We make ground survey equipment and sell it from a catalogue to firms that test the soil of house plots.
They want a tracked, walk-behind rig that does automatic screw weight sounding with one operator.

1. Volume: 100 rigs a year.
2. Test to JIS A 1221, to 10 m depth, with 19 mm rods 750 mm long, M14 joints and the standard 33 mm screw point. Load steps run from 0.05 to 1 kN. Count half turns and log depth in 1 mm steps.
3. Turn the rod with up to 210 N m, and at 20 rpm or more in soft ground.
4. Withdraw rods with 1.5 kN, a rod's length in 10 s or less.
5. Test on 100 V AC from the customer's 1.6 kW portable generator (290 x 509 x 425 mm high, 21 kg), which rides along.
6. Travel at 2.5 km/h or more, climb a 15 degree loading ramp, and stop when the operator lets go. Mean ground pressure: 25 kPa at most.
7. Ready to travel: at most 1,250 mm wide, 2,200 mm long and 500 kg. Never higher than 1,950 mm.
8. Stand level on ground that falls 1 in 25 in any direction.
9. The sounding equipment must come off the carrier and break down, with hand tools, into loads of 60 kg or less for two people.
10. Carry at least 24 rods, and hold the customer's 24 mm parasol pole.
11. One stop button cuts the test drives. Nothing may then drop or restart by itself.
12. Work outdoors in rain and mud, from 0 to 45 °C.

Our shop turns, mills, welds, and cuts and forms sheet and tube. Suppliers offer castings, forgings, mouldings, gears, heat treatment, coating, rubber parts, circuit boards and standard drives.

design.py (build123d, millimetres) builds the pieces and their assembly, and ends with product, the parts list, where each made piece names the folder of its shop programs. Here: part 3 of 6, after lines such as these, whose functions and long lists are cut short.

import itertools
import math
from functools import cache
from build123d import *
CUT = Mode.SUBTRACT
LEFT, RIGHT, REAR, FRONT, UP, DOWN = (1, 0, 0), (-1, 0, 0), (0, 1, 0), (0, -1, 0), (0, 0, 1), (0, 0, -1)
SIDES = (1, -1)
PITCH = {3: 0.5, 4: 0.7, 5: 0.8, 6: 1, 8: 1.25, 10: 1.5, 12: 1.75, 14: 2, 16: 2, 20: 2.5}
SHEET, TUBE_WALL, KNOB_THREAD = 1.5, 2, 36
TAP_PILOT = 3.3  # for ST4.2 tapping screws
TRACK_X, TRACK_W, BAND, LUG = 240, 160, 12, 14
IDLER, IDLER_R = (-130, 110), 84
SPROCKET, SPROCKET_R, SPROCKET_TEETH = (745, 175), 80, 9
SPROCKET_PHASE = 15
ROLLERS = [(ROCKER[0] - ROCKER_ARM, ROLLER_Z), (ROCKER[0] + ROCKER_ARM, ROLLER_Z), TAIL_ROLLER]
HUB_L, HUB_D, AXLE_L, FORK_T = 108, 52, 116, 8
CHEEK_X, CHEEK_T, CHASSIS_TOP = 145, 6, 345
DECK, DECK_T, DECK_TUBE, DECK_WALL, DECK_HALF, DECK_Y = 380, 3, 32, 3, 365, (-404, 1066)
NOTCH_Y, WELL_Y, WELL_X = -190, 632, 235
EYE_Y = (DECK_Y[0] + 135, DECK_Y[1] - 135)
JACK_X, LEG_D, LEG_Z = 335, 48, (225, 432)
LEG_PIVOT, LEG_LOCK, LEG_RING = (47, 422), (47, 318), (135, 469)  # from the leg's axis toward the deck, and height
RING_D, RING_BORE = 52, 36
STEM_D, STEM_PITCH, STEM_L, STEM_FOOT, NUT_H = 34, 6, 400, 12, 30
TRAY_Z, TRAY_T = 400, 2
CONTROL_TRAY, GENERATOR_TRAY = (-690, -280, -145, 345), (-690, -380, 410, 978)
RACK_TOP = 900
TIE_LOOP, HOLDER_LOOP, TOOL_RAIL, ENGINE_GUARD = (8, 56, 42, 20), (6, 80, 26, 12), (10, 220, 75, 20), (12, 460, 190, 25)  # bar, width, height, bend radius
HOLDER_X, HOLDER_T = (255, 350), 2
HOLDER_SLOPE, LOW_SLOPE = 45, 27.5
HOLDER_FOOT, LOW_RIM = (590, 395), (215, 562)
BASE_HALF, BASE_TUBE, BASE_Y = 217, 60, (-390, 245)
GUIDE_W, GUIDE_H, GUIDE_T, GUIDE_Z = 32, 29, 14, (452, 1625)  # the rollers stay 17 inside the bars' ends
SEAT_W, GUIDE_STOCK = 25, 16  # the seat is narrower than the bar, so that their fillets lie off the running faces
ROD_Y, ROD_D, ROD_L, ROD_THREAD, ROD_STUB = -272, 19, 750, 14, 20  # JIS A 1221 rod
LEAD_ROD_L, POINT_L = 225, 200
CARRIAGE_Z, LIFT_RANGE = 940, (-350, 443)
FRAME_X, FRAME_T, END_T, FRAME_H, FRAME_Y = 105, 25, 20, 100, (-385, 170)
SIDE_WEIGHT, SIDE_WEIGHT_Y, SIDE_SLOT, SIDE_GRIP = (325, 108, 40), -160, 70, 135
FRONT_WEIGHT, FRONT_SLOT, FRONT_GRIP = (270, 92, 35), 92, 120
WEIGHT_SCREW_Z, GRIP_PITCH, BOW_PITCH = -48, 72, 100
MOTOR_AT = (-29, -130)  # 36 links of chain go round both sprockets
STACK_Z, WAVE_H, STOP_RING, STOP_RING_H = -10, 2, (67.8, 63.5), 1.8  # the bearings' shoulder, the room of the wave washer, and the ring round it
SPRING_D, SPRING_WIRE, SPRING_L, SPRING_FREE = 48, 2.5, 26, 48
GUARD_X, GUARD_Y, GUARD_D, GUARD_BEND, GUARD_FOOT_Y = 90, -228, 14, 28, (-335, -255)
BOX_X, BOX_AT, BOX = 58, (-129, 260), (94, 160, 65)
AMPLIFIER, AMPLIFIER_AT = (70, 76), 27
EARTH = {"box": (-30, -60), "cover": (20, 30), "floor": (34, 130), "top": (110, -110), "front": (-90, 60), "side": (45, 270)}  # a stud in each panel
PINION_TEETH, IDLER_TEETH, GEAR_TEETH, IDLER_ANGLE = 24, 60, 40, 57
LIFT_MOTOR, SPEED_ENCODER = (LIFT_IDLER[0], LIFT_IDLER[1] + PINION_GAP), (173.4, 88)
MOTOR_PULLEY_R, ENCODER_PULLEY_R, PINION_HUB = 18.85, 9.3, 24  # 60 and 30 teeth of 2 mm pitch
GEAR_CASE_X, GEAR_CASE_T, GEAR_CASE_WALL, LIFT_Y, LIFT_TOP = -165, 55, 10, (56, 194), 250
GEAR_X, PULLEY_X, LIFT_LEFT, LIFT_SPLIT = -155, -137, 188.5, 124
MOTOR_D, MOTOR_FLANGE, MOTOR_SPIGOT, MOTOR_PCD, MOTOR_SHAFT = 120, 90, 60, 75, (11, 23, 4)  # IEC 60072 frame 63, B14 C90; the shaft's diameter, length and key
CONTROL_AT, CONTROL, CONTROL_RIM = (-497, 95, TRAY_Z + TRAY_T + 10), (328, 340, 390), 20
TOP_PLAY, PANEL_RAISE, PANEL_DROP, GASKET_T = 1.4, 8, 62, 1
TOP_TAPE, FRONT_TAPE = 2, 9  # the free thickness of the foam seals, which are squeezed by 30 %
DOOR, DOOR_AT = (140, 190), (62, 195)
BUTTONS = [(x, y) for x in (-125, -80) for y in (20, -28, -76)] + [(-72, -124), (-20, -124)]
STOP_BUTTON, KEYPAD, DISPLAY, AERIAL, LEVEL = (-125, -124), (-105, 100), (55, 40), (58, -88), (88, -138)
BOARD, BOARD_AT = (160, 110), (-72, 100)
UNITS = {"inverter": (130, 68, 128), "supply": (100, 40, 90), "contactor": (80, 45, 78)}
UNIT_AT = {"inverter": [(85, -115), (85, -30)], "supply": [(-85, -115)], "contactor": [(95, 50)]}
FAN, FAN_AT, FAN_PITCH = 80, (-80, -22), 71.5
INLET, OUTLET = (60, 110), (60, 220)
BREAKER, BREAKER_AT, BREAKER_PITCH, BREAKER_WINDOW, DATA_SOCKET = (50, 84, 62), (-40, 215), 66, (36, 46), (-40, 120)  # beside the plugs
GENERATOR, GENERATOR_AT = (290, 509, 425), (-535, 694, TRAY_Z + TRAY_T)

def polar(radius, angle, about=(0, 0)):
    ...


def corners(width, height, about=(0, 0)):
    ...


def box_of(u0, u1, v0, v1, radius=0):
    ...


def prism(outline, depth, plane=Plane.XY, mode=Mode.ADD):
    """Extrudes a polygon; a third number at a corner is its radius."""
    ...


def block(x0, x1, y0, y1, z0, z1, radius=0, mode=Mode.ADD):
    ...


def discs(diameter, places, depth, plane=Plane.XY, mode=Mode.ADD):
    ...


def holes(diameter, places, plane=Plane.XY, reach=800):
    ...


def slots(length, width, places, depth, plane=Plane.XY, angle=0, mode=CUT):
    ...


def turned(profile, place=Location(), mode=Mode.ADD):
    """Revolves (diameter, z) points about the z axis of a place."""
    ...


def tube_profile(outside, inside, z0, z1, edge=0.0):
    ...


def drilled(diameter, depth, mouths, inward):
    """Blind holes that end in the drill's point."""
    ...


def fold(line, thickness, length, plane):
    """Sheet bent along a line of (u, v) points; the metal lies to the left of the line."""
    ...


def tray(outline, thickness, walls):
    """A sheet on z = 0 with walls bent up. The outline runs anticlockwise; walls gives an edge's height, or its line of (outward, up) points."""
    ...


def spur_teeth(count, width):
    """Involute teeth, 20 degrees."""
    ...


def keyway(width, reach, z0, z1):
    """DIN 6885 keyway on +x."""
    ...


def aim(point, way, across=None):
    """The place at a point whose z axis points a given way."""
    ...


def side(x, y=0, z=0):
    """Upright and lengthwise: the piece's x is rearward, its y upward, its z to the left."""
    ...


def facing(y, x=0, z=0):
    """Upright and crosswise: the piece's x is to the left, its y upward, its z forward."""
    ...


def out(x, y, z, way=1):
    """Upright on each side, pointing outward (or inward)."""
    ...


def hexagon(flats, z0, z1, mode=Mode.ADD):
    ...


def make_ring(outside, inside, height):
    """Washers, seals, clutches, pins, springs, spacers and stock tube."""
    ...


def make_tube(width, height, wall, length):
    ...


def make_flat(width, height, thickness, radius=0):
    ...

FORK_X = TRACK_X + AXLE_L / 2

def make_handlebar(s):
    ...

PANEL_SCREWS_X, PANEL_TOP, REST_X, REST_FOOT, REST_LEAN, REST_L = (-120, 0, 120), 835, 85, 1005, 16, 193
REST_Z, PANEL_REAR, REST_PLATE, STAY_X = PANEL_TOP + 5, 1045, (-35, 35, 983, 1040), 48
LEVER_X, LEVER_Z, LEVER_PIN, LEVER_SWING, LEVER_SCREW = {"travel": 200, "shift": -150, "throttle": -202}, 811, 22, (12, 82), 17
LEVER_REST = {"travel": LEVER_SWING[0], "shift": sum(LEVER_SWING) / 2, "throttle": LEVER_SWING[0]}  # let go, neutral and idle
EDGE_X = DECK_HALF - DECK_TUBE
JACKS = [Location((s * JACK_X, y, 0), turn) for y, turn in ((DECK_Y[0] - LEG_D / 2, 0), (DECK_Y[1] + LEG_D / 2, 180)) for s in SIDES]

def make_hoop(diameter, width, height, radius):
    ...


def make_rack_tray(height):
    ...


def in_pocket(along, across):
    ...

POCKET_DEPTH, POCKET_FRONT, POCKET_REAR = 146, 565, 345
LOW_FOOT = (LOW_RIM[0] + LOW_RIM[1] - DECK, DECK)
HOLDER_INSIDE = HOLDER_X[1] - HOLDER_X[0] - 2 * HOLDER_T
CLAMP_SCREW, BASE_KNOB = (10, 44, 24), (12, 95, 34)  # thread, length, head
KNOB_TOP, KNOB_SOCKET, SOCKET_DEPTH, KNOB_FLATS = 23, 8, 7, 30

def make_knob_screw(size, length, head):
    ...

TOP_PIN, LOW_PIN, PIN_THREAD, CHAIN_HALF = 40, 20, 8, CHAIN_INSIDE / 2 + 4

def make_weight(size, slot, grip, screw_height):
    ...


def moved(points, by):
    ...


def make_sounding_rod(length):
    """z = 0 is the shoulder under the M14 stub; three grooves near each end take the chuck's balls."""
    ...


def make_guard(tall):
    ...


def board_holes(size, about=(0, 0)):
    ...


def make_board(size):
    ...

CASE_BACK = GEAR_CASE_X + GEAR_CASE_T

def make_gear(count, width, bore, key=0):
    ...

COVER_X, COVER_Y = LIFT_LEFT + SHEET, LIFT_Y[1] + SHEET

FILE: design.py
@cache
def make_unit(length, width, height):
    """The case of a bought electrical unit, with its terminal row on top and two threads underneath."""
    with BuildPart() as p:
        block(-length / 2, length / 2, -width / 2, width / 2, 0, height, 2)
        block(-length / 2, 14 - length / 2, -width / 2, width / 2, height - 12, height, mode=CUT)
        discs(4, [(s * (length / 2 - 10), 0) for s in SIDES], 10, mode=CUT)
    return p.part


# ---------------------------------------------------------------- controller and generator

DEEP, WIDE, HIGH = CONTROL
SKIRT_X, SKIRT_Y, SKIRT_SCREW_Z = DEEP / 2 + TOP_PLAY + SHEET, WIDE / 2 + TOP_PLAY + SHEET, HIGH - 11
PANEL = (3 - WIDE / 2, WIDE / 2 - 3, 8, HIGH - PANEL_DROP)
PANEL_WINDOW = (30 - WIDE / 2, WIDE / 2 - 30, 30, PANEL[3] - 22)
PANEL_SCREWS = [(s * (WIDE / 2 - 17), z) for s in SIDES for z in (PANEL[2] + 13, PANEL[3] - 12)]
TOP_SCREWS, LATCH_AT = [(s * (DEEP / 2 - 15), SKIRT_SCREW_Z) for s in SIDES], (28 - DEEP / 2, HIGH - 36)
BREAKER_SCREWS = [(BREAKER_AT[0], BREAKER_AT[1] + s * BREAKER_PITCH / 2) for s in SIDES]
SIDE_COVER, SIDE_WINDOW, SIDE_COVER_AT = (190, 190), (140, 140), (45, 225)
SIDE_COVER_SCREWS = corners(SIDE_COVER[0] - 20, SIDE_COVER[1] - 20, SIDE_COVER_AT)
CONTROL_BOW = (-20, HIGH - 45)
LID_PIN, KNUCKLE, LID_HINGES_Y, LEAF_HALF, LEAF_PITCH = (173, 444), 10, (110, -110), 30, 36  # the pin's place is (x, z)
LID_STUDS = [(y + s * LEAF_PITCH / 2, SKIRT_SCREW_Z) for y in LID_HINGES_Y for s in SIDES]
LEAF_SCREWS = [(y, LID_PIN[1] - 32) for y, _ in LID_STUDS]
LID_X, LID_SHUT, LID_LAP, LID_HALF = LID_PIN[0] + KNUCKLE / 2, LID_PIN[1] - KNUCKLE / 2 - HIGH, 5, SKIRT_Y + TOP_PLAY + SHEET
LID_Z = (LID_PIN[1] - LID_PIN[0] - SKIRT_X - TOP_PLAY - SHEET, LID_PIN[1] - LID_PIN[0] + DEEP / 2 - 2)  # its ends as it hangs
KEEPER = (LID_PIN[1] - LID_PIN[0] + LATCH_AT[0], 25)  # its height as the lid hangs, and its depth under the lid's face
VENTS, VENT, VENT_PITCH, BUMPER_Z = [(s * 82, 82) for s in SIDES], (112, 56), 128, 150
VENT_SCREWS = [(y + s * VENT_PITCH / 2, z) for y, z in VENTS for s in SIDES]
RESISTOR, RESISTOR_AT = (120, 40, 24), (-85, 200)  # on the cabinet's back
RESISTOR_SCREWS = [(RESISTOR_AT[0] + s * (RESISTOR[0] / 2 - 10), RESISTOR_AT[1]) for s in SIDES]
START_SWITCH = (5, -78)
HINGES_Y = [DOOR_AT[0] + s * 45 for s in SIDES]
DOOR_FOOT, PRINTER_HALF = DOOR_AT[1] - DOOR[1] / 2, DOOR[1] / 2 + 8
DOOR_SCREWS = [(y + s * 7, DOOR_FOOT + 12) for y in HINGES_Y for s in SIDES]
PRINTER_SCREWS = [(DOOR_AT[0], DOOR_AT[1] + s * PRINTER_HALF) for s in SIDES]
DOOR_PULL = (DOOR_AT[0], DOOR_AT[1] + DOOR[1] / 2 - 20)


@cache
def make_control_shell(s):
    """Half of the cabinet: half of the front with its window, a side and half of the back."""
    wall = Plane.XZ.offset(-s * WIDE / 2 - 5)
    with BuildPart() as p:
        line = [(-DEEP / 2, 0), (-DEEP / 2, s * WIDE / 2), (DEEP / 2, s * WIDE / 2), (DEEP / 2, 0)]
        fold(line[::-s], SHEET, HIGH - SHEET, Plane.XY)
        prism(box_of(*PANEL_WINDOW, 8), 10, Plane.YZ.offset(-DEEP / 2 - 5), CUT)
        holes(TAP_PILOT, PANEL_SCREWS, Plane.YZ.offset(-DEEP / 2), 5)
        holes(TAP_PILOT, LID_STUDS + VENT_SCREWS, Plane.YZ.offset(DEEP / 2), 5)
        holes(4.5, RESISTOR_SCREWS, Plane.YZ.offset(DEEP / 2), 5)
        for at in VENTS:  # the fan's air leaves here
            prism([(*corner, 3) for corner in corners(*VENT, at)], 10, Plane.YZ.offset(DEEP / 2 - 5), CUT)
        holes(TAP_PILOT, [*TOP_SCREWS, LATCH_AT], Plane.XZ)
        holes(6.6, [(CONTROL_BOW[0] + k * BOW_PITCH / 2, CONTROL_BOW[1]) for k in SIDES], Plane.XZ)
        if s > 0:
            for diameter, places in ((24.2, [INLET]), (32.2, [OUTLET]), (22.3, [DATA_SOCKET]), (4.5, BREAKER_SCREWS)):
                holes(diameter, places, Plane.XZ)
            prism([(*corner, 2) for corner in corners(*BREAKER_WINDOW, BREAKER_AT)], 10, wall, CUT)
        else:
            holes(TAP_PILOT, SIDE_COVER_SCREWS, Plane.XZ)
            prism([(*corner, 10) for corner in corners(*SIDE_WINDOW, SIDE_COVER_AT)], 10, wall, CUT)
    return p.part


@cache
def make_breaker():  # its lever and test button stand out through the cabinet's side
    (width, height, depth), (across_, along) = BREAKER, BREAKER_WINDOW
    with BuildPart() as p:
        block(-width / 2, width / 2, -height / 2, height / 2, -depth, 0, 2)
        block(1 - across_ / 2, across_ / 2 - 1, 1 - along / 2, along / 2 - 1, 0, 5, 2)
        block(-12, 12, 2, 8, 5, 16, 1)
        discs(8, [(0, -12)], 9)
        discs(4, [(0, s * BREAKER_PITCH / 2) for s in SIDES], 10, Plane.XY.offset(-10), CUT)
    return p.part


@cache
def make_breaker_boot():  # lever and button are worked through it
    across_, along = (size / 2 for size in BREAKER_WINDOW)
    with BuildPart() as p:
        block(-28, 28, -BREAKER[1] / 2, BREAKER[1] / 2, 0, 2.5, 5)
        block(-across_ - 3, across_ + 3, -along - 3, along + 3, 2.5, 19, 6)
        block(-across_ - 1.5, across_ + 1.5, -along - 1.5, along + 1.5, 0, 17.5, 4.5, CUT)
        holes(4.5, [(0, s * BREAKER_PITCH / 2) for s in SIDES])
    return p.part


def unit_screws():
    return [(x + s * (UNITS[name][0] / 2 - 10), y) for name, places in UNIT_AT.items() for x, y in places for s in SIDES] + corners(FAN_PITCH, FAN_PITCH, FAN_AT)


@cache
def make_control_floor():
    with BuildPart() as p:
        tray(corners(DEEP - 2 * SHEET, WIDE - 2 * SHEET), SHEET, dict.fromkeys(range(4), 13))
        holes(4.5, unit_screws())
        holes(4.2, board_holes(BOARD, BOARD_AT))
        holes(4, [EARTH["floor"]])
        slots(60, 6, [(FAN_AT[0], FAN_AT[1] + 10 * k) for k in range(-3, 4)], SHEET)
    return p.part


@cache
def make_fan():
    with BuildPart() as p:
        block(-FAN / 2, FAN / 2, -FAN / 2, FAN / 2, 0, 25, 5)
        holes(FAN - 4, [(0, 0)])
        discs(36, [(0, 0)], 22, Plane.XY.offset(3))
        for angle in (0, 90):
            slots(FAN - 1, 4, [(0, 0)], 3, Plane.XY.offset(22), angle, Mode.ADD)
        holes(4, corners(FAN_PITCH, FAN_PITCH))
    return p.part


DISPLAY_SCREWS = corners(128, 178, DISPLAY)


@cache
def make_control_top():
    """Lies on its face: y points to the vehicle's front, z down. Two welded ends close its skirt, which laps the cabinet all round."""
    flip = lambda points: [(x, -y) for x, y in points]
    with BuildPart() as p:
        tray(corners(2 * SKIRT_X, 2 * (SKIRT_Y - SHEET)), SHEET, dict.fromkeys((1, 3), CONTROL_RIM))
        holes(22.3, flip(BUTTONS + [STOP_BUTTON]))  # IEC 60947-5-1 D22
        prism([(*corner, 3) for corner in flip(corners(110, 160, DISPLAY))], SHEET, mode=CUT)
        slots(24, 8, flip([KEYPAD]), SHEET, angle=90)
        holes(12.2, flip([START_SWITCH, AERIAL]))
        holes(TAP_PILOT, flip(DISPLAY_SCREWS))
        holes(4, flip([EARTH["top"]]))
        holes(4.5, [(y, HIGH - z) for y, z in LID_STUDS], Plane.YZ.offset(DEEP / 2), 5)
    return p.part


@cache
def make_top_end():
    with BuildPart() as p:
        prism([(-SKIRT_X, HIGH - CONTROL_RIM), (SKIRT_X, HIGH - CONTROL_RIM), (SKIRT_X, HIGH, 2 * SHEET), (-SKIRT_X, HIGH, 2 * SHEET)], SHEET)
        holes(4.5, TOP_SCREWS)
    return p.part


@cache
def make_top_seal():  # round the cabinet's rim, under the skirt
    with BuildPart() as p:
        z0, z1, (x, y) = HIGH - CONTROL_RIM + 1, HIGH - 2 * SHEET - 1, (DEEP / 2, WIDE / 2)
        block(-x - TOP_TAPE, x + TOP_TAPE, -y - TOP_TAPE, y + TOP_TAPE, z0, z1, 2 * SHEET + TOP_TAPE)
        block(-x, x, -y, y, z0, z1, 2 * SHEET, CUT)
        holes(4.5, TOP_SCREWS, Plane.XZ)
        holes(4.5, LID_STUDS, Plane.YZ.offset(x), 5)
    return p.part


@cache
def make_aerial():
    with BuildPart() as p:
        block(-27, 27, -27, 27, 0, 5, 14)
        block(-26, 26, -26, 26, 5, 16, 13)
        fillet(p.edges().group_by(Axis.Z)[-1], 9)
    return p.part


@cache
def make_level():
    with BuildPart() as p:
        turned([(0, 0), (46, 0), (46, 3), (26, 4), (24, 11), (20, 13), (0, 13)])
    return p.part


@cache
def make_control_front():
    """Lies on its face: x is rearward, y upward, z into the cabinet. Its rim stands on the cabinet, round the gasket."""
    flip = lambda points: [(-x, y) for x, y in points]
    with BuildPart() as p:
        tray(box_of(*PANEL), SHEET, dict.fromkeys(range(4), PANEL_RAISE))
        prism([(*corner, 4) for corner in flip(corners(DOOR[0] - 24, DOOR[1] - 44, (DOOR_AT[0], DOOR_AT[1] + 8)))], SHEET, mode=CUT)
        holes(4.5, flip(PANEL_SCREWS + PRINTER_SCREWS))
        holes(TAP_PILOT, flip([(y + s * 7, DOOR_FOOT - 12) for y in HINGES_Y for s in SIDES]))
        holes(12, flip(DOOR_SCREWS))  # clears the door's nuts
        holes(4, flip([EARTH["front"]]))
    return p.part


@cache
def make_front_gasket():
    with BuildPart() as p:
        block(*[edge + inset for edge, inset in zip(PANEL, (4, -4, 4, -4))], -FRONT_TAPE / 2, FRONT_TAPE / 2)
        block(*PANEL_WINDOW, -FRONT_TAPE, FRONT_TAPE, mode=CUT)
        holes(4.5, PANEL_SCREWS)
    return p.part


@cache
def make_printer_door():
    with BuildPart() as p:
        block(-DOOR[0] / 2, DOOR[0] / 2, -DOOR[1] / 2, DOOR[1] / 2, 0, 5, 4)
        holes(4.5, moved([*DOOR_SCREWS, DOOR_PULL], (-DOOR_AT[0], -DOOR_AT[1])))
    return p.part


HINGE_PIN = (-3, 8)


@cache
def make_door_hinge():  # the open door lies on its rib
    with BuildPart() as p:
        prism([(-19, 0), (-6.5, 0), (-6.5, 14), (-7.8, 14), (-7.8, 7), (-19, 7)], 26, Plane.YZ.offset(-13))
        for x in (-13, 5.2):
            prism([(-7, 4.5), (0.5, 4.5, 3.4), (0.5, 11.5, 3.4), (-7, 11.5)], 7.8, Plane.YZ.offset(x))
        discs(3, [HINGE_PIN], 26, Plane.YZ.offset(-13))
        holes(4.5, [(s * 7, -12) for s in SIDES])
    return p.part


@cache
def make_door_pull():
    with BuildPart() as p:
        prism([(-7, 0), (19, 0, 3), (19, 10), (17.5, 10), (17.5, 1.5, 1.5), (-7, 1.5)], 24, Plane.YZ.offset(-12))
        holes(4.5, [(0, 0)])
    return p.part


@cache
def make_door_leaf():
    with BuildPart() as p:
        block(-13, 13, 1, 19, 5, 11.5, 2)
        prism([(-6, 5, 2.9), (2, 5), (2, 11), (-6, 11, 2.9)], 10, Plane.YZ.offset(-5))
        holes(3, [HINGE_PIN], Plane.YZ)
        holes(4.5, [(s * 7, 12) for s in SIDES])
    return p.part


@cache
def make_printer():
    with BuildPart() as p:
        block(-64, 64, -PRINTER_HALF - 6, PRINTER_HALF + 6, 0, 8, 3)
        block(-56, 56, -60, 80, 8, 62, 3)
        block(-44, 44, -50, 82, 0, 4, 4, CUT)
        block(-32, 32, 40, 43, 0, 20, mode=CUT)
        holes(4, [(0, s * PRINTER_HALF) for s in SIDES])
        for s in SIDES:
            block(s * 45 - 13, s * 45 + 13, -DOOR[1] / 2 - 21, -DOOR[1] / 2 + 20, 0, 8, mode=CUT)
    return p.part


@cache
def make_side_cover():
    with BuildPart() as p:
        prism([(*corner, 4) for corner in corners(*SIDE_COVER, SIDE_COVER_AT)], 2)
        holes(4.5, SIDE_COVER_SCREWS)
        holes(4, [EARTH["side"]])
    return p.part


@cache
def make_side_gasket():
    with BuildPart() as p:
        prism([(*corner, 4) for corner in corners(*SIDE_COVER, SIDE_COVER_AT)], GASKET_T)
        prism(corners(*SIDE_WINDOW, SIDE_COVER_AT), GASKET_T, mode=CUT)
        holes(4.5, SIDE_COVER_SCREWS)
    return p.part


@cache
def make_control_lid():
    deep = LID_SHUT + LID_LAP
    with BuildPart() as p:
        tray(box_of(-LID_HALF, LID_HALF, *LID_Z), SHEET, {0: deep, 1: deep, 2: LID_SHUT, 3: deep})
        holes(4.5, LEAF_SCREWS)
        holes(TAP_PILOT, [KEEPER], Plane.YZ)
    return p.part


@cache
def make_lid_hinge(fixed):
    """A leaf of a lift-off hinge, whose pin lies along x; z points away from the cabinet."""
    z0, length, screw = (SKIRT_X - LID_PIN[0], LID_PIN[1] - HIGH + CONTROL_RIM, LID_STUDS[0][1]) if fixed else (KNUCKLE / 2 - 3, 42, LEAF_SCREWS[0][1])
    x0 = -LEAF_HALF * fixed
    with BuildPart() as p:
        block(-LEAF_HALF, LEAF_HALF, -length, -KNUCKLE / 2 - 1, z0, z0 + 3)
        block(x0, x0 + LEAF_HALF, -KNUCKLE, -0.5, z0, z0 + 3)
        discs(KNUCKLE, [(0, 0)], LEAF_HALF, Plane.YZ.offset(x0))
        discs(5 if fixed else 5.2, [(0, 0)], 24 if fixed else LEAF_HALF, Plane.YZ, Mode.ADD if fixed else CUT)
        holes(4.5, [(s * LEAF_PITCH / 2, screw - LID_PIN[1]) for s in SIDES])
    return p.part


@cache
def make_lid_keeper():
    with BuildPart() as p:
        prism([(8, 0), (8, 2), (-11, 2), (-11, 6), (-7, 6), (-7, 8), (-14, 8, 3), (-14, 0)], 14, Plane.YZ.offset(-7))
        holes(4.5, [(0, 0)])
    return p.part


@cache
def make_louvre_vent():
    with BuildPart() as p:
        block(-70, 70, -35, 35, 0, 1, 4)
        for x, y in ((x, y) for x in (-54, 4) for y in (-26, -8, 10)):
            prism([(y, 0), (y + 15, 0), (y + 15, 1), (y + 6, 8, 4), (y, 8)], 50, Plane.YZ.offset(x))
            prism([(y, 0), (y + 14, 0), (y + 5.6, 7, 3), (y, 7)], 48, Plane.YZ.offset(x + 1), CUT)
        holes(4.5, [(s * VENT_PITCH / 2, 0) for s in SIDES])
    return p.part


@cache
def make_start_switch():  # a toggle under a rubber boot
    with BuildPart() as p:
        turned([(0, -26), (11, -26), (11, -10), (12, -10), (12, 0), (17, 0), (17, 5), (9, 10), (6, 26), (0, 27)])
    return p.part


@cache
def make_display_gasket():
    with BuildPart() as p:
        block(-70, 70, -95, 95, 0, 1, 6)
        block(-55, 55, -80, 80, 0, 1, 3, CUT)
        holes(4.5, corners(128, 178))
    return p.part


@cache
def make_button(head):
    with BuildPart() as p:
        cap = [(30, 6), (28, 16), (22, 20)] if head < 35 else [(30, 16), (head, 18), (head, 28), (head - 10, 33)]
        turned([(0, -42), (20, -42), (20, -14), (22, -14), (22, 0), (30, 0), *cap, (0, cap[-1][1])])
    return p.part


@cache
def make_keypad():
    with BuildPart() as p:
        block(-40, 40, -50, 50, 0, 2, 4)
        with Locations((0, 0, 3)):
            with GridLocations(16, 20, 4, 4):
                Box(12, 15, 2)
    return p.part


@cache
def make_display():
    with BuildPart() as p:
        block(-70, 70, -95, 95, 0, 5, 6)
        block(-50, 50, -74, 74, 4, 5, 2, CUT)
        block(-54, 54, -79, 79, -30, 0, 4)
        holes(4.5, corners(128, 178))
    return p.part


@cache
def make_latch():
    with BuildPart() as p:
        block(-13, 13, -34, 14, 0, 3, 3)
        prism([(-34, 3), (-34, 13, 3), (-14, 11, 3), (-10, 3)], 20, Plane.YZ.offset(-10))
        block(-14, 14, -89, -15, 5, 8, 4)
        block(-11, 11, -86, -34, 5, 8, 2, CUT)
        holes(4.5, [(0, 0)])
    return p.part


def generator_body(y0, y1, grow=0):
    half, high = GENERATOR[0] / 2 - 2 + grow, GENERATOR[2] - 55 + grow
    prism([(-half, 8 - grow, 20), (half, 8 - grow, 20), (half, high - 70, 120), (half - 50, high, 50), (50 - half, high, 50), (-half, high - 70, 120)], y1 - y0, Plane.XZ.offset(-y1))


@cache
def make_generator():
    end = GENERATOR[1] / 2 - 55
    with BuildPart() as p:
        generator_body(-end, end)
        prism([(-110, 360), (-80, GENERATOR[2], 25), (130, GENERATOR[2], 25), (185, 360)], 48, Plane.YZ.offset(-24))
        slots(150, 30, [(28, 386)], 60, Plane.YZ.offset(-30))
        discs(30, corners(190, 330), 10)
        discs(70, [(0, -150)], 38, Plane.XY.offset(360))  # fuel cap
        for s in SIDES:
            wall = Plane.YZ.offset(s * (GENERATOR[0] / 2 - 2) - 5)
            slots(60, 6, [(150, 70 + 16 * k) for k in range(9)], 10, wall)
            prism(box_of(-165, -105, 130, 235, 10), 30, wall.offset(-10), CUT)  # recess of the starter grip
            discs(56, [(-135, 75)], 10, wall, CUT)
    return p.part


@cache
def make_generator_end():
    with BuildPart() as p:
        generator_body(0, 55, 2)
        fillet(p.faces().sort_by(Axis.Y)[-1].edges(), 18)
        prism(box_of(-95, 95, 50, 270, 12), 8, Plane.XZ.offset(-55), CUT)
        slots(150, 7, [(0, 70 + 15 * k) for k in range(5)], 6, Plane.XZ.offset(-47))
        discs(40, [(s * 45, 200) for s in SIDES], 6, Plane.XZ.offset(-53))
    return p.part


# ---------------------------------------------------------------- pieces of stock sections and of shared shapes


def make_beam_guide():
    return make_ring(43, 35, 190)


def make_left_handlebar():
    return make_handlebar(1)


def make_right_handlebar():
    return make_handlebar(-1)


def make_rest_rung():
    return make_ring(25, 21, 2 * REST_X - 25)


def make_outer_rail():
    return make_tube(DECK_TUBE, DECK_TUBE, DECK_WALL, DECK_Y[1] - DECK_Y[0])


def make_inner_rail():
    return make_tube(DECK_TUBE, DECK_TUBE, DECK_WALL, WELL_Y - DECK_Y[0] - 2 * DECK_TUBE)


def make_nose_tube():
    return make_tube(DECK_TUBE, DECK_TUBE, DECK_WALL, EDGE_X - CHEEK_X)


def make_notch_tube():
    return make_tube(DECK_TUBE, DECK_TUBE, DECK_WALL, 2 * CHEEK_X)


def make_rear_tube():
    return make_tube(DECK_TUBE, DECK_TUBE, DECK_WALL, 2 * EDGE_X)


def make_well_rail():
    return make_tube(DECK_TUBE, DECK_TUBE, DECK_WALL, DECK_Y[1] - WELL_Y - DECK_TUBE)


def make_tail_tube():
    return make_tube(DECK_TUBE, DECK_TUBE, DECK_WALL, EDGE_X - WELL_X)


def make_tube_cap():
    return make_flat(25.8, 25.8, 2, 3)


def make_ring_post():
    return make_flat(24, LEG_RING[1] - RING_D / 2 - DECK, 10)


@cache
def make_holder_loop():
    return make_hoop(*HOLDER_LOOP)


def make_tie_loop():
    return make_hoop(*TIE_LOOP)


def make_tool_rail():
    return make_hoop(*TOOL_RAIL)


def make_engine_guard():
    return make_hoop(*ENGINE_GUARD)


def make_guard_rung():
    return make_ring(12, 0, 448)


def make_base_stop():
    return make_flat(BASE_TUBE, 64, 5)


def make_tray_arm():
    return make_tube(40, 20, 2, 440)


@cache
def make_generator_tray():  # with the generator lifted out, a shackle reaches the lifting eye through the gap in its wall
    with BuildPart() as p:
        add(make_rack_tray(55))
        prism([(EYE_Y[1] - 50, 60), (EYE_Y[1] - 50, 7, 5), (EYE_Y[1] + 25, 7, 5), (EYE_Y[1] + 25, 60)], TRAY_T, Plane.YZ.offset(GENERATOR_TRAY[1] - TRAY_T), CUT)
    return p.part


def make_rack_post():
    return make_ring(16, 13, RACK_TOP - TRAY_Z - TRAY_T)


def make_rack_shelf():
    return make_rack_tray(28)


def make_parasol_socket():
    return make_ring(28, 25, 130)


def make_holder_back():
    return make_flat(HOLDER_INSIDE, POCKET_REAR, HOLDER_T)


def make_holder_front():
    return make_flat(HOLDER_INSIDE, LOW_WALL, HOLDER_T)


def make_leg_bush():
    return make_ring(41.9, STEM_D + 0.5, 120)


def make_pivot_sleeve():
    return make_ring(18, 12.5, 13)


def make_probe_bar():
    return make_ring(ROD_D, 0, 1380)


def make_packing_block():
    return make_flat(160, 90, 104)


def make_packing_post():
    return make_flat(90, 90, 132)


def make_base_bar():
    return make_tube(30, 30, 2, 2 * (BASE_HALF - BASE_TUBE))


@cache
def make_base_screw():
    with BuildPart() as p:
        add(make_knob_screw(*BASE_KNOB))
        hexagon(KNOB_FLATS, -BASE_KNOB[1], KNOB_TOP, Mode.INTERSECT)
    return p.part


def make_guide_seat():
    return make_flat(GUIDE_H - GUIDE_T, SEAT_W, GUIDE_Z[1] - GUIDE_Z[0])


def make_guide_bar():  # its outer face is milled on the welded column, to 158 over both bars
    return make_flat(GUIDE_T, GUIDE_W, GUIDE_Z[1] - GUIDE_Z[0])


def make_chain_bar():
    return make_flat(16, 5, 920)


def make_limit_dog():
    return make_flat(12, 16, 4)


def make_rear_shell():
    return make_control_shell(1)


def make_front_shell():
    return make_control_shell(-1)


def make_control_board():
    return make_board(BOARD)


def make_side_weight():
    return make_weight(SIDE_WEIGHT, SIDE_SLOT, SIDE_GRIP, 1)


def make_front_weight():
    return make_weight(FRONT_WEIGHT, FRONT_SLOT, FRONT_GRIP, 11)


@cache
def make_clamp_screw():  # run in by hand, and tightened to 30 N m with a key from above
    with BuildPart() as p:
        add(make_knob_screw(*CLAMP_SCREW))
        drilled(KNOB_SOCKET - 0.2, SOCKET_DEPTH + 2, [(0, 0, KNOB_TOP)], DOWN)
        hexagon(KNOB_SOCKET, KNOB_TOP - SOCKET_DEPTH, KNOB_TOP, CUT)
    return p.part


def make_guard_hoop():
    return make_guard(True)


def make_side_guard():
    return make_guard(False)


def make_guard_bar():
    return make_ring(GUARD_D, GUARD_D - 4, 2 * GUARD_X - GUARD_D)


def make_amplifier_board():
    return make_board(AMPLIFIER)


def make_idler_spacer():
    return make_ring(14, 10.1, GEAR_X - GEAR_CASE_X)


@cache
def make_pinion():  # its hub reaches back over the motor's shaft, and carries the encoder's pulley
    with BuildPart() as p:
        spur_teeth(PINION_TEETH, 16)
        turned(tube_profile(PINION_HUB, 0, 0, CASE_BACK - GEAR_X))
        holes(MOTOR_SHAFT[0], [(0, 0)])
        keyway(MOTOR_SHAFT[2], 7.3, 0, CASE_BACK - GEAR_X)
    return p.part


def make_idler_gear():
    return make_gear(IDLER_TEETH, 16, 25.99)


def make_clutch_gear():
    return make_gear(GEAR_TEETH, 20, 31.98)  # the seat of the CSK12 clutches is 32 N6


def make_pressure_plate():
    return make_ring(67.8, 57, 5)


def make_stop_ring():  # a pull on the rod sets the thrust bearings, paired face to face, down on it after 0.2
    return make_ring(*STOP_RING, STOP_RING_H)


def make_bearing_spacer():
    return make_ring(48, 40.1, 23)


def make_sleeve_spring():
    return make_ring(SPRING_D, SPRING_D - 2 * SPRING_WIRE, SPRING_L)


def make_rod():
    return make_sounding_rod(ROD_L)


def make_lead_rod():
    return make_sounding_rod(LEAD_ROD_L)


# ---------------------------------------------------------------- places

HERE = [Location()]
CARRIAGE, CHUCK, MOTOR, CABINET = Pos(0, 0, CARRIAGE_Z), Pos(0, ROD_Y, CARRIAGE_Z), Pos(*MOTOR_AT, CARRIAGE_Z), Pos(*CONTROL_AT)
WHEELS = [out(TRACK_X, *at)[k] for k in (0, 1) for at in (IDLER, *ROLLERS)]
IDLERS, ROAD_WHEELS = WHEELS[::4], WHEELS[1:4] + WHEELS[5:]
SPROCKETS = [at * Rot(0, 0, turn) for at, turn in zip(out(TRACK_X, *SPROCKET), (SPROCKET_PHASE, 180 - SPROCKET_PHASE))]
FORK_PLATES = (FORK_X - AXLE_L - FORK_T, FORK_X, AXLE_L - FORK_X, -FORK_X - FORK_T)

REST = [aim((s * REST_X, REST_FOOT, REST_Z), (0, *polar(1, 90 + REST_LEAN)), (0, *polar(1, REST_LEAN))) for s in SIDES]
TOWERS = out(FRAME_X, 0, 0, -1)
SIDE_WEIGHTS, NOSE_WEIGHT = out(FRAME_X + FRAME_T, SIDE_WEIGHT_Y, WEIGHT_SCREW_Z - 1), [facing(FRAME_Y[0], z=WEIGHT_SCREW_Z - 11)]
FACE = aim((-DEEP / 2 - PANEL_RAISE, 0, 0), RIGHT, FRONT)
AMPLIFIER_BOX = side(BOX_X, *BOX_AT)
GEAR_TURN = IDLER_ANGLE
IDLER_TURN = IDLER_ANGLE + 180 + 180 / IDLER_TEETH
PINION_TURN = 270 + ((90 - IDLER_TURN) * IDLER_TEETH / 360 % 1 + 0.5) * 360 / PINION_TEETH
LIFT_SHAFT = side(CASE_BACK, *LIFT_MOTOR) * Rot(0, 0, PINION_TURN)
HOLDER_MID = sum(HOLDER_X) / 2
LEVER_BASES = {name: aim((x, PANEL_REAR, LEVER_Z), LEFT, DOWN) for name, x in LEVER_X.items()}
LEVERS = {name: at * Location((0, LEVER_PIN, 0), LEVER_REST[name]) for name, at in LEVER_BASES.items()}
PLACES, USES = {}, {}
CABINET_STUDS = [(Pos(*EARTH["floor"]), SHEET), (aim((*EARTH["top"], HIGH), DOWN), SHEET), (FACE * aim((*EARTH["front"], 0), DOWN), SHEET), (facing(-WIDE / 2 - GASKET_T) * aim((*EARTH["side"], 2), DOWN), 2)]
CARRIAGE_STUDS = [(facing(COVER_Y, *EARTH["cover"]), SHEET), (AMPLIFIER_BOX * Pos(*EARTH["box"]), SHEET)]


def copies(name, shape, places, frame=Location()):
    """A standard part that serves several ends has its places by use."""
    if isinstance(places, dict):
        numbers = itertools.count(1)
        USES.update({use: [f"{name}-{next(numbers)}" for _ in row] for use, row in places.items()})
        places = [place for row in places.values() for place in row]
    PLACES[name] = [(frame * place) * shape for place in places]
    return PLACES[name]


def ends(places, z):
    """At both ends of each wheel's axis, pointing away from its middle."""
    return [at * flip * Pos(0, 0, z) for at in places for flip in (Location(), Rot(180, 0, 0))]


def within(places, *inner):
    return [at * place for at in places for place in inner]


def on_studs(studs, z):
    """On each earth stud, so far from its panel's inner face."""
    return [at * Pos(0, 0, sheet + z) for at, sheet in studs]


def above(points, z):
    return [Pos(x, y, z) for x, y in points]


def below(points, z):
    return [aim((x, y, z), DOWN, REAR) for x, y in points]


def across(points, x, way):
    return [aim((x, y, z), way) for y, z in points]


def lengthwise(points, y, way):
    return [aim((x, y, z), way) for x, z in points]


def trim(x, a, b):
    """An edge trim from a to b, given as (y, z), on a side of the rod holder."""
    return aim((x, *a), (0, b[0] - a[0], b[1] - a[1]), LEFT)


def lodged(rim, slope, row, x):
    """A spare rod that lies over a rim and slides down until its stub meets a wall of the holder or the deck."""
    way, start = Vector(0, *polar(1, -slope)), Vector(x, *polar(ROD_D * (row + 0.5), 90 - slope, rim))
    upper = slope > LOW_SLOPE
    walls = [(in_pocket(0, 0), (-1, 1))] if upper else [(in_pocket(0, -HOLDER_T), (-1, -1)), ((0, DECK), (0, 1))]
    runs = []
    for point, normal in walls:
        normal = Vector(0, *normal).normalized()
        lean = -normal.dot(way)
        runs += [((start - Vector(x, *point)).dot(normal) - radius * math.sqrt(1 - lean**2)) / lean - z for radius, z in ((ROD_D / 2, 0), (ROD_THREAD / 2, ROD_STUB - 1.5), (ROD_THREAD / 2 - 1.5, ROD_STUB))]
    return aim(start + way * min(runs), way)


HIGH_RIM, HIGH_SLOPE = in_pocket(POCKET_FRONT + 1, 3), HOLDER_SLOPE + 0.3
LOW_REST = polar(3, 90 - LOW_SLOPE, (LOW_RIM[0] - 0.7, LOW_RIM[1] + 0.7))
ROD_COLUMNS = [HOLDER_MID + (k - 1.5) * ROD_D for k in range(4)]
SPARE_RODS = [lodged(rim, slope, row, x) for rim, slope, rows in ((HIGH_RIM, HIGH_SLOPE, 4), (LOW_REST, LOW_SLOPE, 3)) for row in range(rows) for x in ROD_COLUMNS]
PROBE_WAY = Vector(0.088, *polar(1, 180 - HIGH_SLOPE))
PROBE = aim(Vector(ROD_COLUMNS[0] - 7, *in_pocket(0.84, 4.5 * ROD_D + 0.05)), PROBE_WAY)
LOW_WALL = math.dist(LOW_RIM, LOW_FOOT) - HOLDER_T
MOUTHS = [(in_pocket(POCKET_FRONT, -4), in_pocket(POCKET_REAR, POCKET_DEPTH + 4)), ((LOW_RIM[0] - 5, LOW_RIM[1]), in_pocket(372, -4))]
TRIM_L = (235, 105)


def mouth_trims(k):
    a, b = (Vector(p) for p in MOUTHS[k])
    way = (b - a).normalized()
    start = a + way * 14
    return [aim((x, start.X, start.Y), (0, way.X, way.Y), RIGHT) for x in (HOLDER_X[0] + 1, HOLDER_X[1] - 1)]


# ---------------------------------------------------------------- words for the product

MILD, S355, DC01, C45, CRMO, FREE, ALUMINIUM = "mild steel S235", "structural steel S355", "steel DC01", "steel C45", "alloy steel 42CrMo4", "free-cutting steel 11SMnPb30", "aluminium 6061-T6"
ORANGE, WHITE, RED, GREEN, NAVY, GREY = "#ec7f10 paint", "#e9e7de paint", "#9c2630 paint", "#1f8a58 paint", "#141e48 paint", "#9a9d9e paint"
DARK, WORN, OXIDE, BLACK_PAINT, MOTOR_GREY = "#2a2d29 paint", "#4a463e paint", "#6e3a2a paint", "black paint", "#a4a8ac paint"
BLACK, ROD, GUIDE, STEEL, ZINC, GALVANISED, NICKEL = "blackened steel", "blackened steel", "blackened steel", "steel", "zinc steel", "zinc steel", "nickel"
YELLOW = "brass"
ALU, NATURAL, WOOD, PCB, SMOKED, RUBBER, BLACK_PLASTIC, GREY_PLASTIC = "aluminium", "white plastic", "#6a543c paint", "green plastic", "#3a1c10 plastic", "black rubber", "black plastic", "grey plastic"
ENGINE, TRANSAXLE = "four-stroke petrol motor 2.6 kW 3600 rpm with centrifugal clutch and pulley", "transaxle gearbox 18:1, forward and reverse, with main clutch, spring-applied brake and two steering clutch-brakes"
TRAVEL_LEVER, SHIFT_LEVER, THROTTLE = "hold-to-run cable lever with return spring", "push-pull cable lever with three detents", "throttle cable lever with friction disc"
GEARMOTOR, LIFT_MOTOR_NAME = "induction gear motor 0.37 kW S3 3 x 200 V, frame 63, 60:1", "induction motor 0.37 kW S3 3 x 200 V, frame 63 B14, with 24 V spring brake"
REDUCER, GENERATOR_NAME = "planetary reducer 25:1, size 80, 110 N m, output in taper roller bearings for 4.8 kN", "inverter generator 100 V AC 1.6 kW"
SPEED_ENCODER_NAME, DEPTH_ENCODER_NAME = "rotary encoder 38 mm, 1024 lines, 24 V", "hollow shaft encoder 58 mm with spring tether, 2000 lines, 24 V"
BELT_IDLER_NAME, TORQUE_HINGE, EARTH_LUG = "belt idler pulley 52 x 18 with sealed bearing", "torque hinge 26 x 38, 0.35 N m", "ring terminal M4 with teeth"
LID_HINGE, DISPLAY_NAME = "lift-off flag hinge 60 wide, steel", "colour LCD module 7 inch, 24 V 5 W, IP65 front with gasket, with memory card slot, radio and USB port"
LINK_NAME = "round box socket with plug, shell 18, 14 pole 10 A"


def made(folder, material, finish, **more):
    return {"folder": folder, "material": material, "finish": finish, **more}


def bought(name, finish=None, grams=None, threads=None, **more):
    return {"bought": name, **{key: value for key, value in (("finish", finish), ("grams", grams), ("threads", threads)) if value}, **more}


def male(d, start, end, pitch=None):
    return {"male": True, "d": d, "pitch": pitch or PITCH[d], "from": start, "to": end}


def female(d, start, end, pitch=None):
    return {**male(d, start, end, pitch), "male": False}


def rod_threads(length):
    return [male(ROD_THREAD, (0, 0, 3), (0, 0, ROD_STUB)), female(ROD_THREAD, (0, 0, -length), (0, 0, ROD_STUB + 4 - length))]


def knob_thread(knob):
    return [male(knob[0], (0, 0, KNOB_THREAD - knob[1]), (0, 0, -knob[1]))]


def feet(size):
    return [female(4, (s * (size[0] / 2 - 10), 0, 0), (s * (size[0] / 2 - 10), 0, 10)) for s in SIDES]


def panel_thread(d, length):
    return [male(d, (0, 0, 0), (0, 0, -length), 1.5)]


def shoulder_screw(length, grams):
    return bought(f"ISO 7379 shoulder screw 5 x {length}, M4, 12.9", BLACK, grams, [male(4, (0, 0, -length), (0, 0, -length - PIN_THREAD))], material="steel")


def locknut(d, height):
    return bought(f"locknut M{d} x 1.5", ZINC, 8, [female(d, (0, 0, 0), (0, 0, height), 1.5)])


def bow_handle(pitch, thread, finish, grams):
    return bought(f"bow handle, {pitch} between M{thread} threads", finish, grams, [female(thread, (s * pitch / 2, 0, 0), (s * pitch / 2, 0, 14)) for s in SIDES])


def each(*names):
    """All copies of these pieces or uses; a name with a number is that copy alone."""
    return [copy for name in names for copy in USES.get(name) or [f"{name}-{k + 1}" for k in range(len(PLACES.get(name, ())))] or [name]]


def share(k, among, *names):
    """The copies of these pieces that belong to the k-th of several like units."""
    return [copy for name in names for n in [len(PLACES[name]) // among] for copy in each(name)[k * n : (k + 1) * n]]


def solid(copy):
    name, _, number = copy.rpartition("-")
    return PLACES[name][int(number) - 1]


@cache
def extent(copy):
    return solid(copy).bounding_box(optimal=False)


def join(kind, name, *others):
    """Joins each copy of a piece to those copies of the others that it lies against."""
    near = lambda a, b: all(lo - 0.5 <= hi for p, q in ((a, b), (b, a)) for lo, hi in zip(extent(p).min, extent(q).max))
    return [[a, b, kind] for a in each(name) for b in each(*others) if a != b and near(a, b)]


OWN, AGAINST, OUTWARD, INWARD = "along its own axis", "against its own axis", "from its side", "from the middle"


def way_of(copy, way):
    if way in (OWN, AGAINST):
        return tuple(round(v, 4) + 0 for v in Plane(solid(copy).location).z_dir * (1 if way == OWN else -1))
    if way in (OUTWARD, INWARD):
        return LEFT if (extent(copy).center().X > 0) == (way == OUTWARD) else RIGHT
    return way


def together(way, *names, travel=None):
    """One step for a copy, or for the parts of a bought unit; it travels its own length and a little more."""
    length = max(sum(abs(w) * size for w, size in zip(way, extent(copy).size)) for copy in each(*names))
    return [{"put": each(*names), "from": way, "travel": travel or round(length + 12)}]


def put(way, *names, travel=None):
    """One step for each copy, which comes from that way."""
    return [step for copy in each(*names) for step in together(way_of(copy, way), copy, travel=travel)]


def group(name, way, *steps, travel=400, path=None):
    """Built aside, and then brought in from that way, or along a path."""
    first, *rest = [step for part in steps for step in part]
    inner = [first if "group" in first else {"put": first["put"]}, *rest]
    return [{"group": name, "steps": inner}, {"put": ["@" + name], **({"path": path} if path else {"from": way, "travel": travel})}]


def wound(*names):
    return [{"put": [copy], "in_place": "wound"} for copy in each(*names)]


HANDS, CORNERS, JACK_LIFT = ("left", "right"), ("front left", "front right", "rear left", "rear right"), LEG_Z[0] - NUT_H - STEM_FOOT
JACK_TURN = 360 / STEM_PITCH  # degrees a millimetre
WHEEL_NAMES = [f"{hand} {wheel}" for hand in HANDS for wheel in ("idler", "front roller", "middle roller", "tail roller")]


def discs_of(k):
    return share(k // 4, 2, "Idler wheel") if k % 4 == 0 else share(k - k // 4 - 1, 6, "Roller wheel")


def axle_of(k):
    return (share(k // 4, 2, "Idler axle") if k % 4 == 0 else share(k - k // 4 - 1, 6, "Roller axle")) + share(k, 8, "Wheel bearing inner")


def wheel_body(k):
    return share(k, 8, "Wheel hub", "Wheel bearing outer") + discs_of(k)


def hinge(name, on, at, axis, **more):
    return {"name": name, "type": "hinge", "on": on, "moves": name, "at": at, "axis": axis, **more}


def jack_joints(k):
    """The leg folds on its bolt once the pin is out; the nut turns under the leg and draws the stem up or down."""
    corner, place = CORNERS[k], JACKS[k]
    spot, sideways = lambda y, z: tuple((place * Pos(0, y, z)).position), tuple(Plane(place).x_dir)
    return [
        {"name": f"{corner} pin", "type": "slide", "on": "frame", "moves": f"{corner} pin", "at": spot(*LEG_LOCK), "axis": way_of(f"Lock pin-{k + 1}", OWN), "range": [0, 40], "loose": True},
        hinge(f"{corner} leg", "frame", spot(*LEG_PIVOT), sideways, range=[-90, 0], after={f"{corner} pin": 40, f"{corner} nut": 50 * JACK_TURN}, holds_by=[f"Lock pin-{k + 1}", f"Leg lug-{4 * k + 3}"]),
        # The stem also goes 80 further down, which lifts and levels the rig
        hinge(f"{corner} nut", f"{corner} leg", spot(0, LEG_Z[0]), DOWN, range=[0, JACK_LIFT * JACK_TURN]),
        {"name": f"{corner} stem", "type": "slide", "on": f"{corner} leg", "moves": f"{corner} stem", "at": spot(0, LEG_Z[0]), "axis": UP, "range": [0, JACK_LIFT], "comes_out": True},
    ]


def cable(d, *legs, finish=RUBBER):
    """legs: (body, place of its points, points). The cable passes each point on its way from the last to the next."""
    points = [(body, (place * Pos(*point)).position) for body, place, run in legs for point in run]
    near = [p for _, p in [points[0], *points, points[-1]]]
    ways = [((b - a).normalized() if a != b else Vector()) + ((c - b).normalized() if c != b else Vector()) for a, b, c in zip(near, near[1:], near[2:])]
    return {"d": d, "finish": finish, "through": [[body, [round(v, 1) for v in p], [round(v, 2) for v in way.normalized()]] for (body, p), way in zip(points, ways)]}
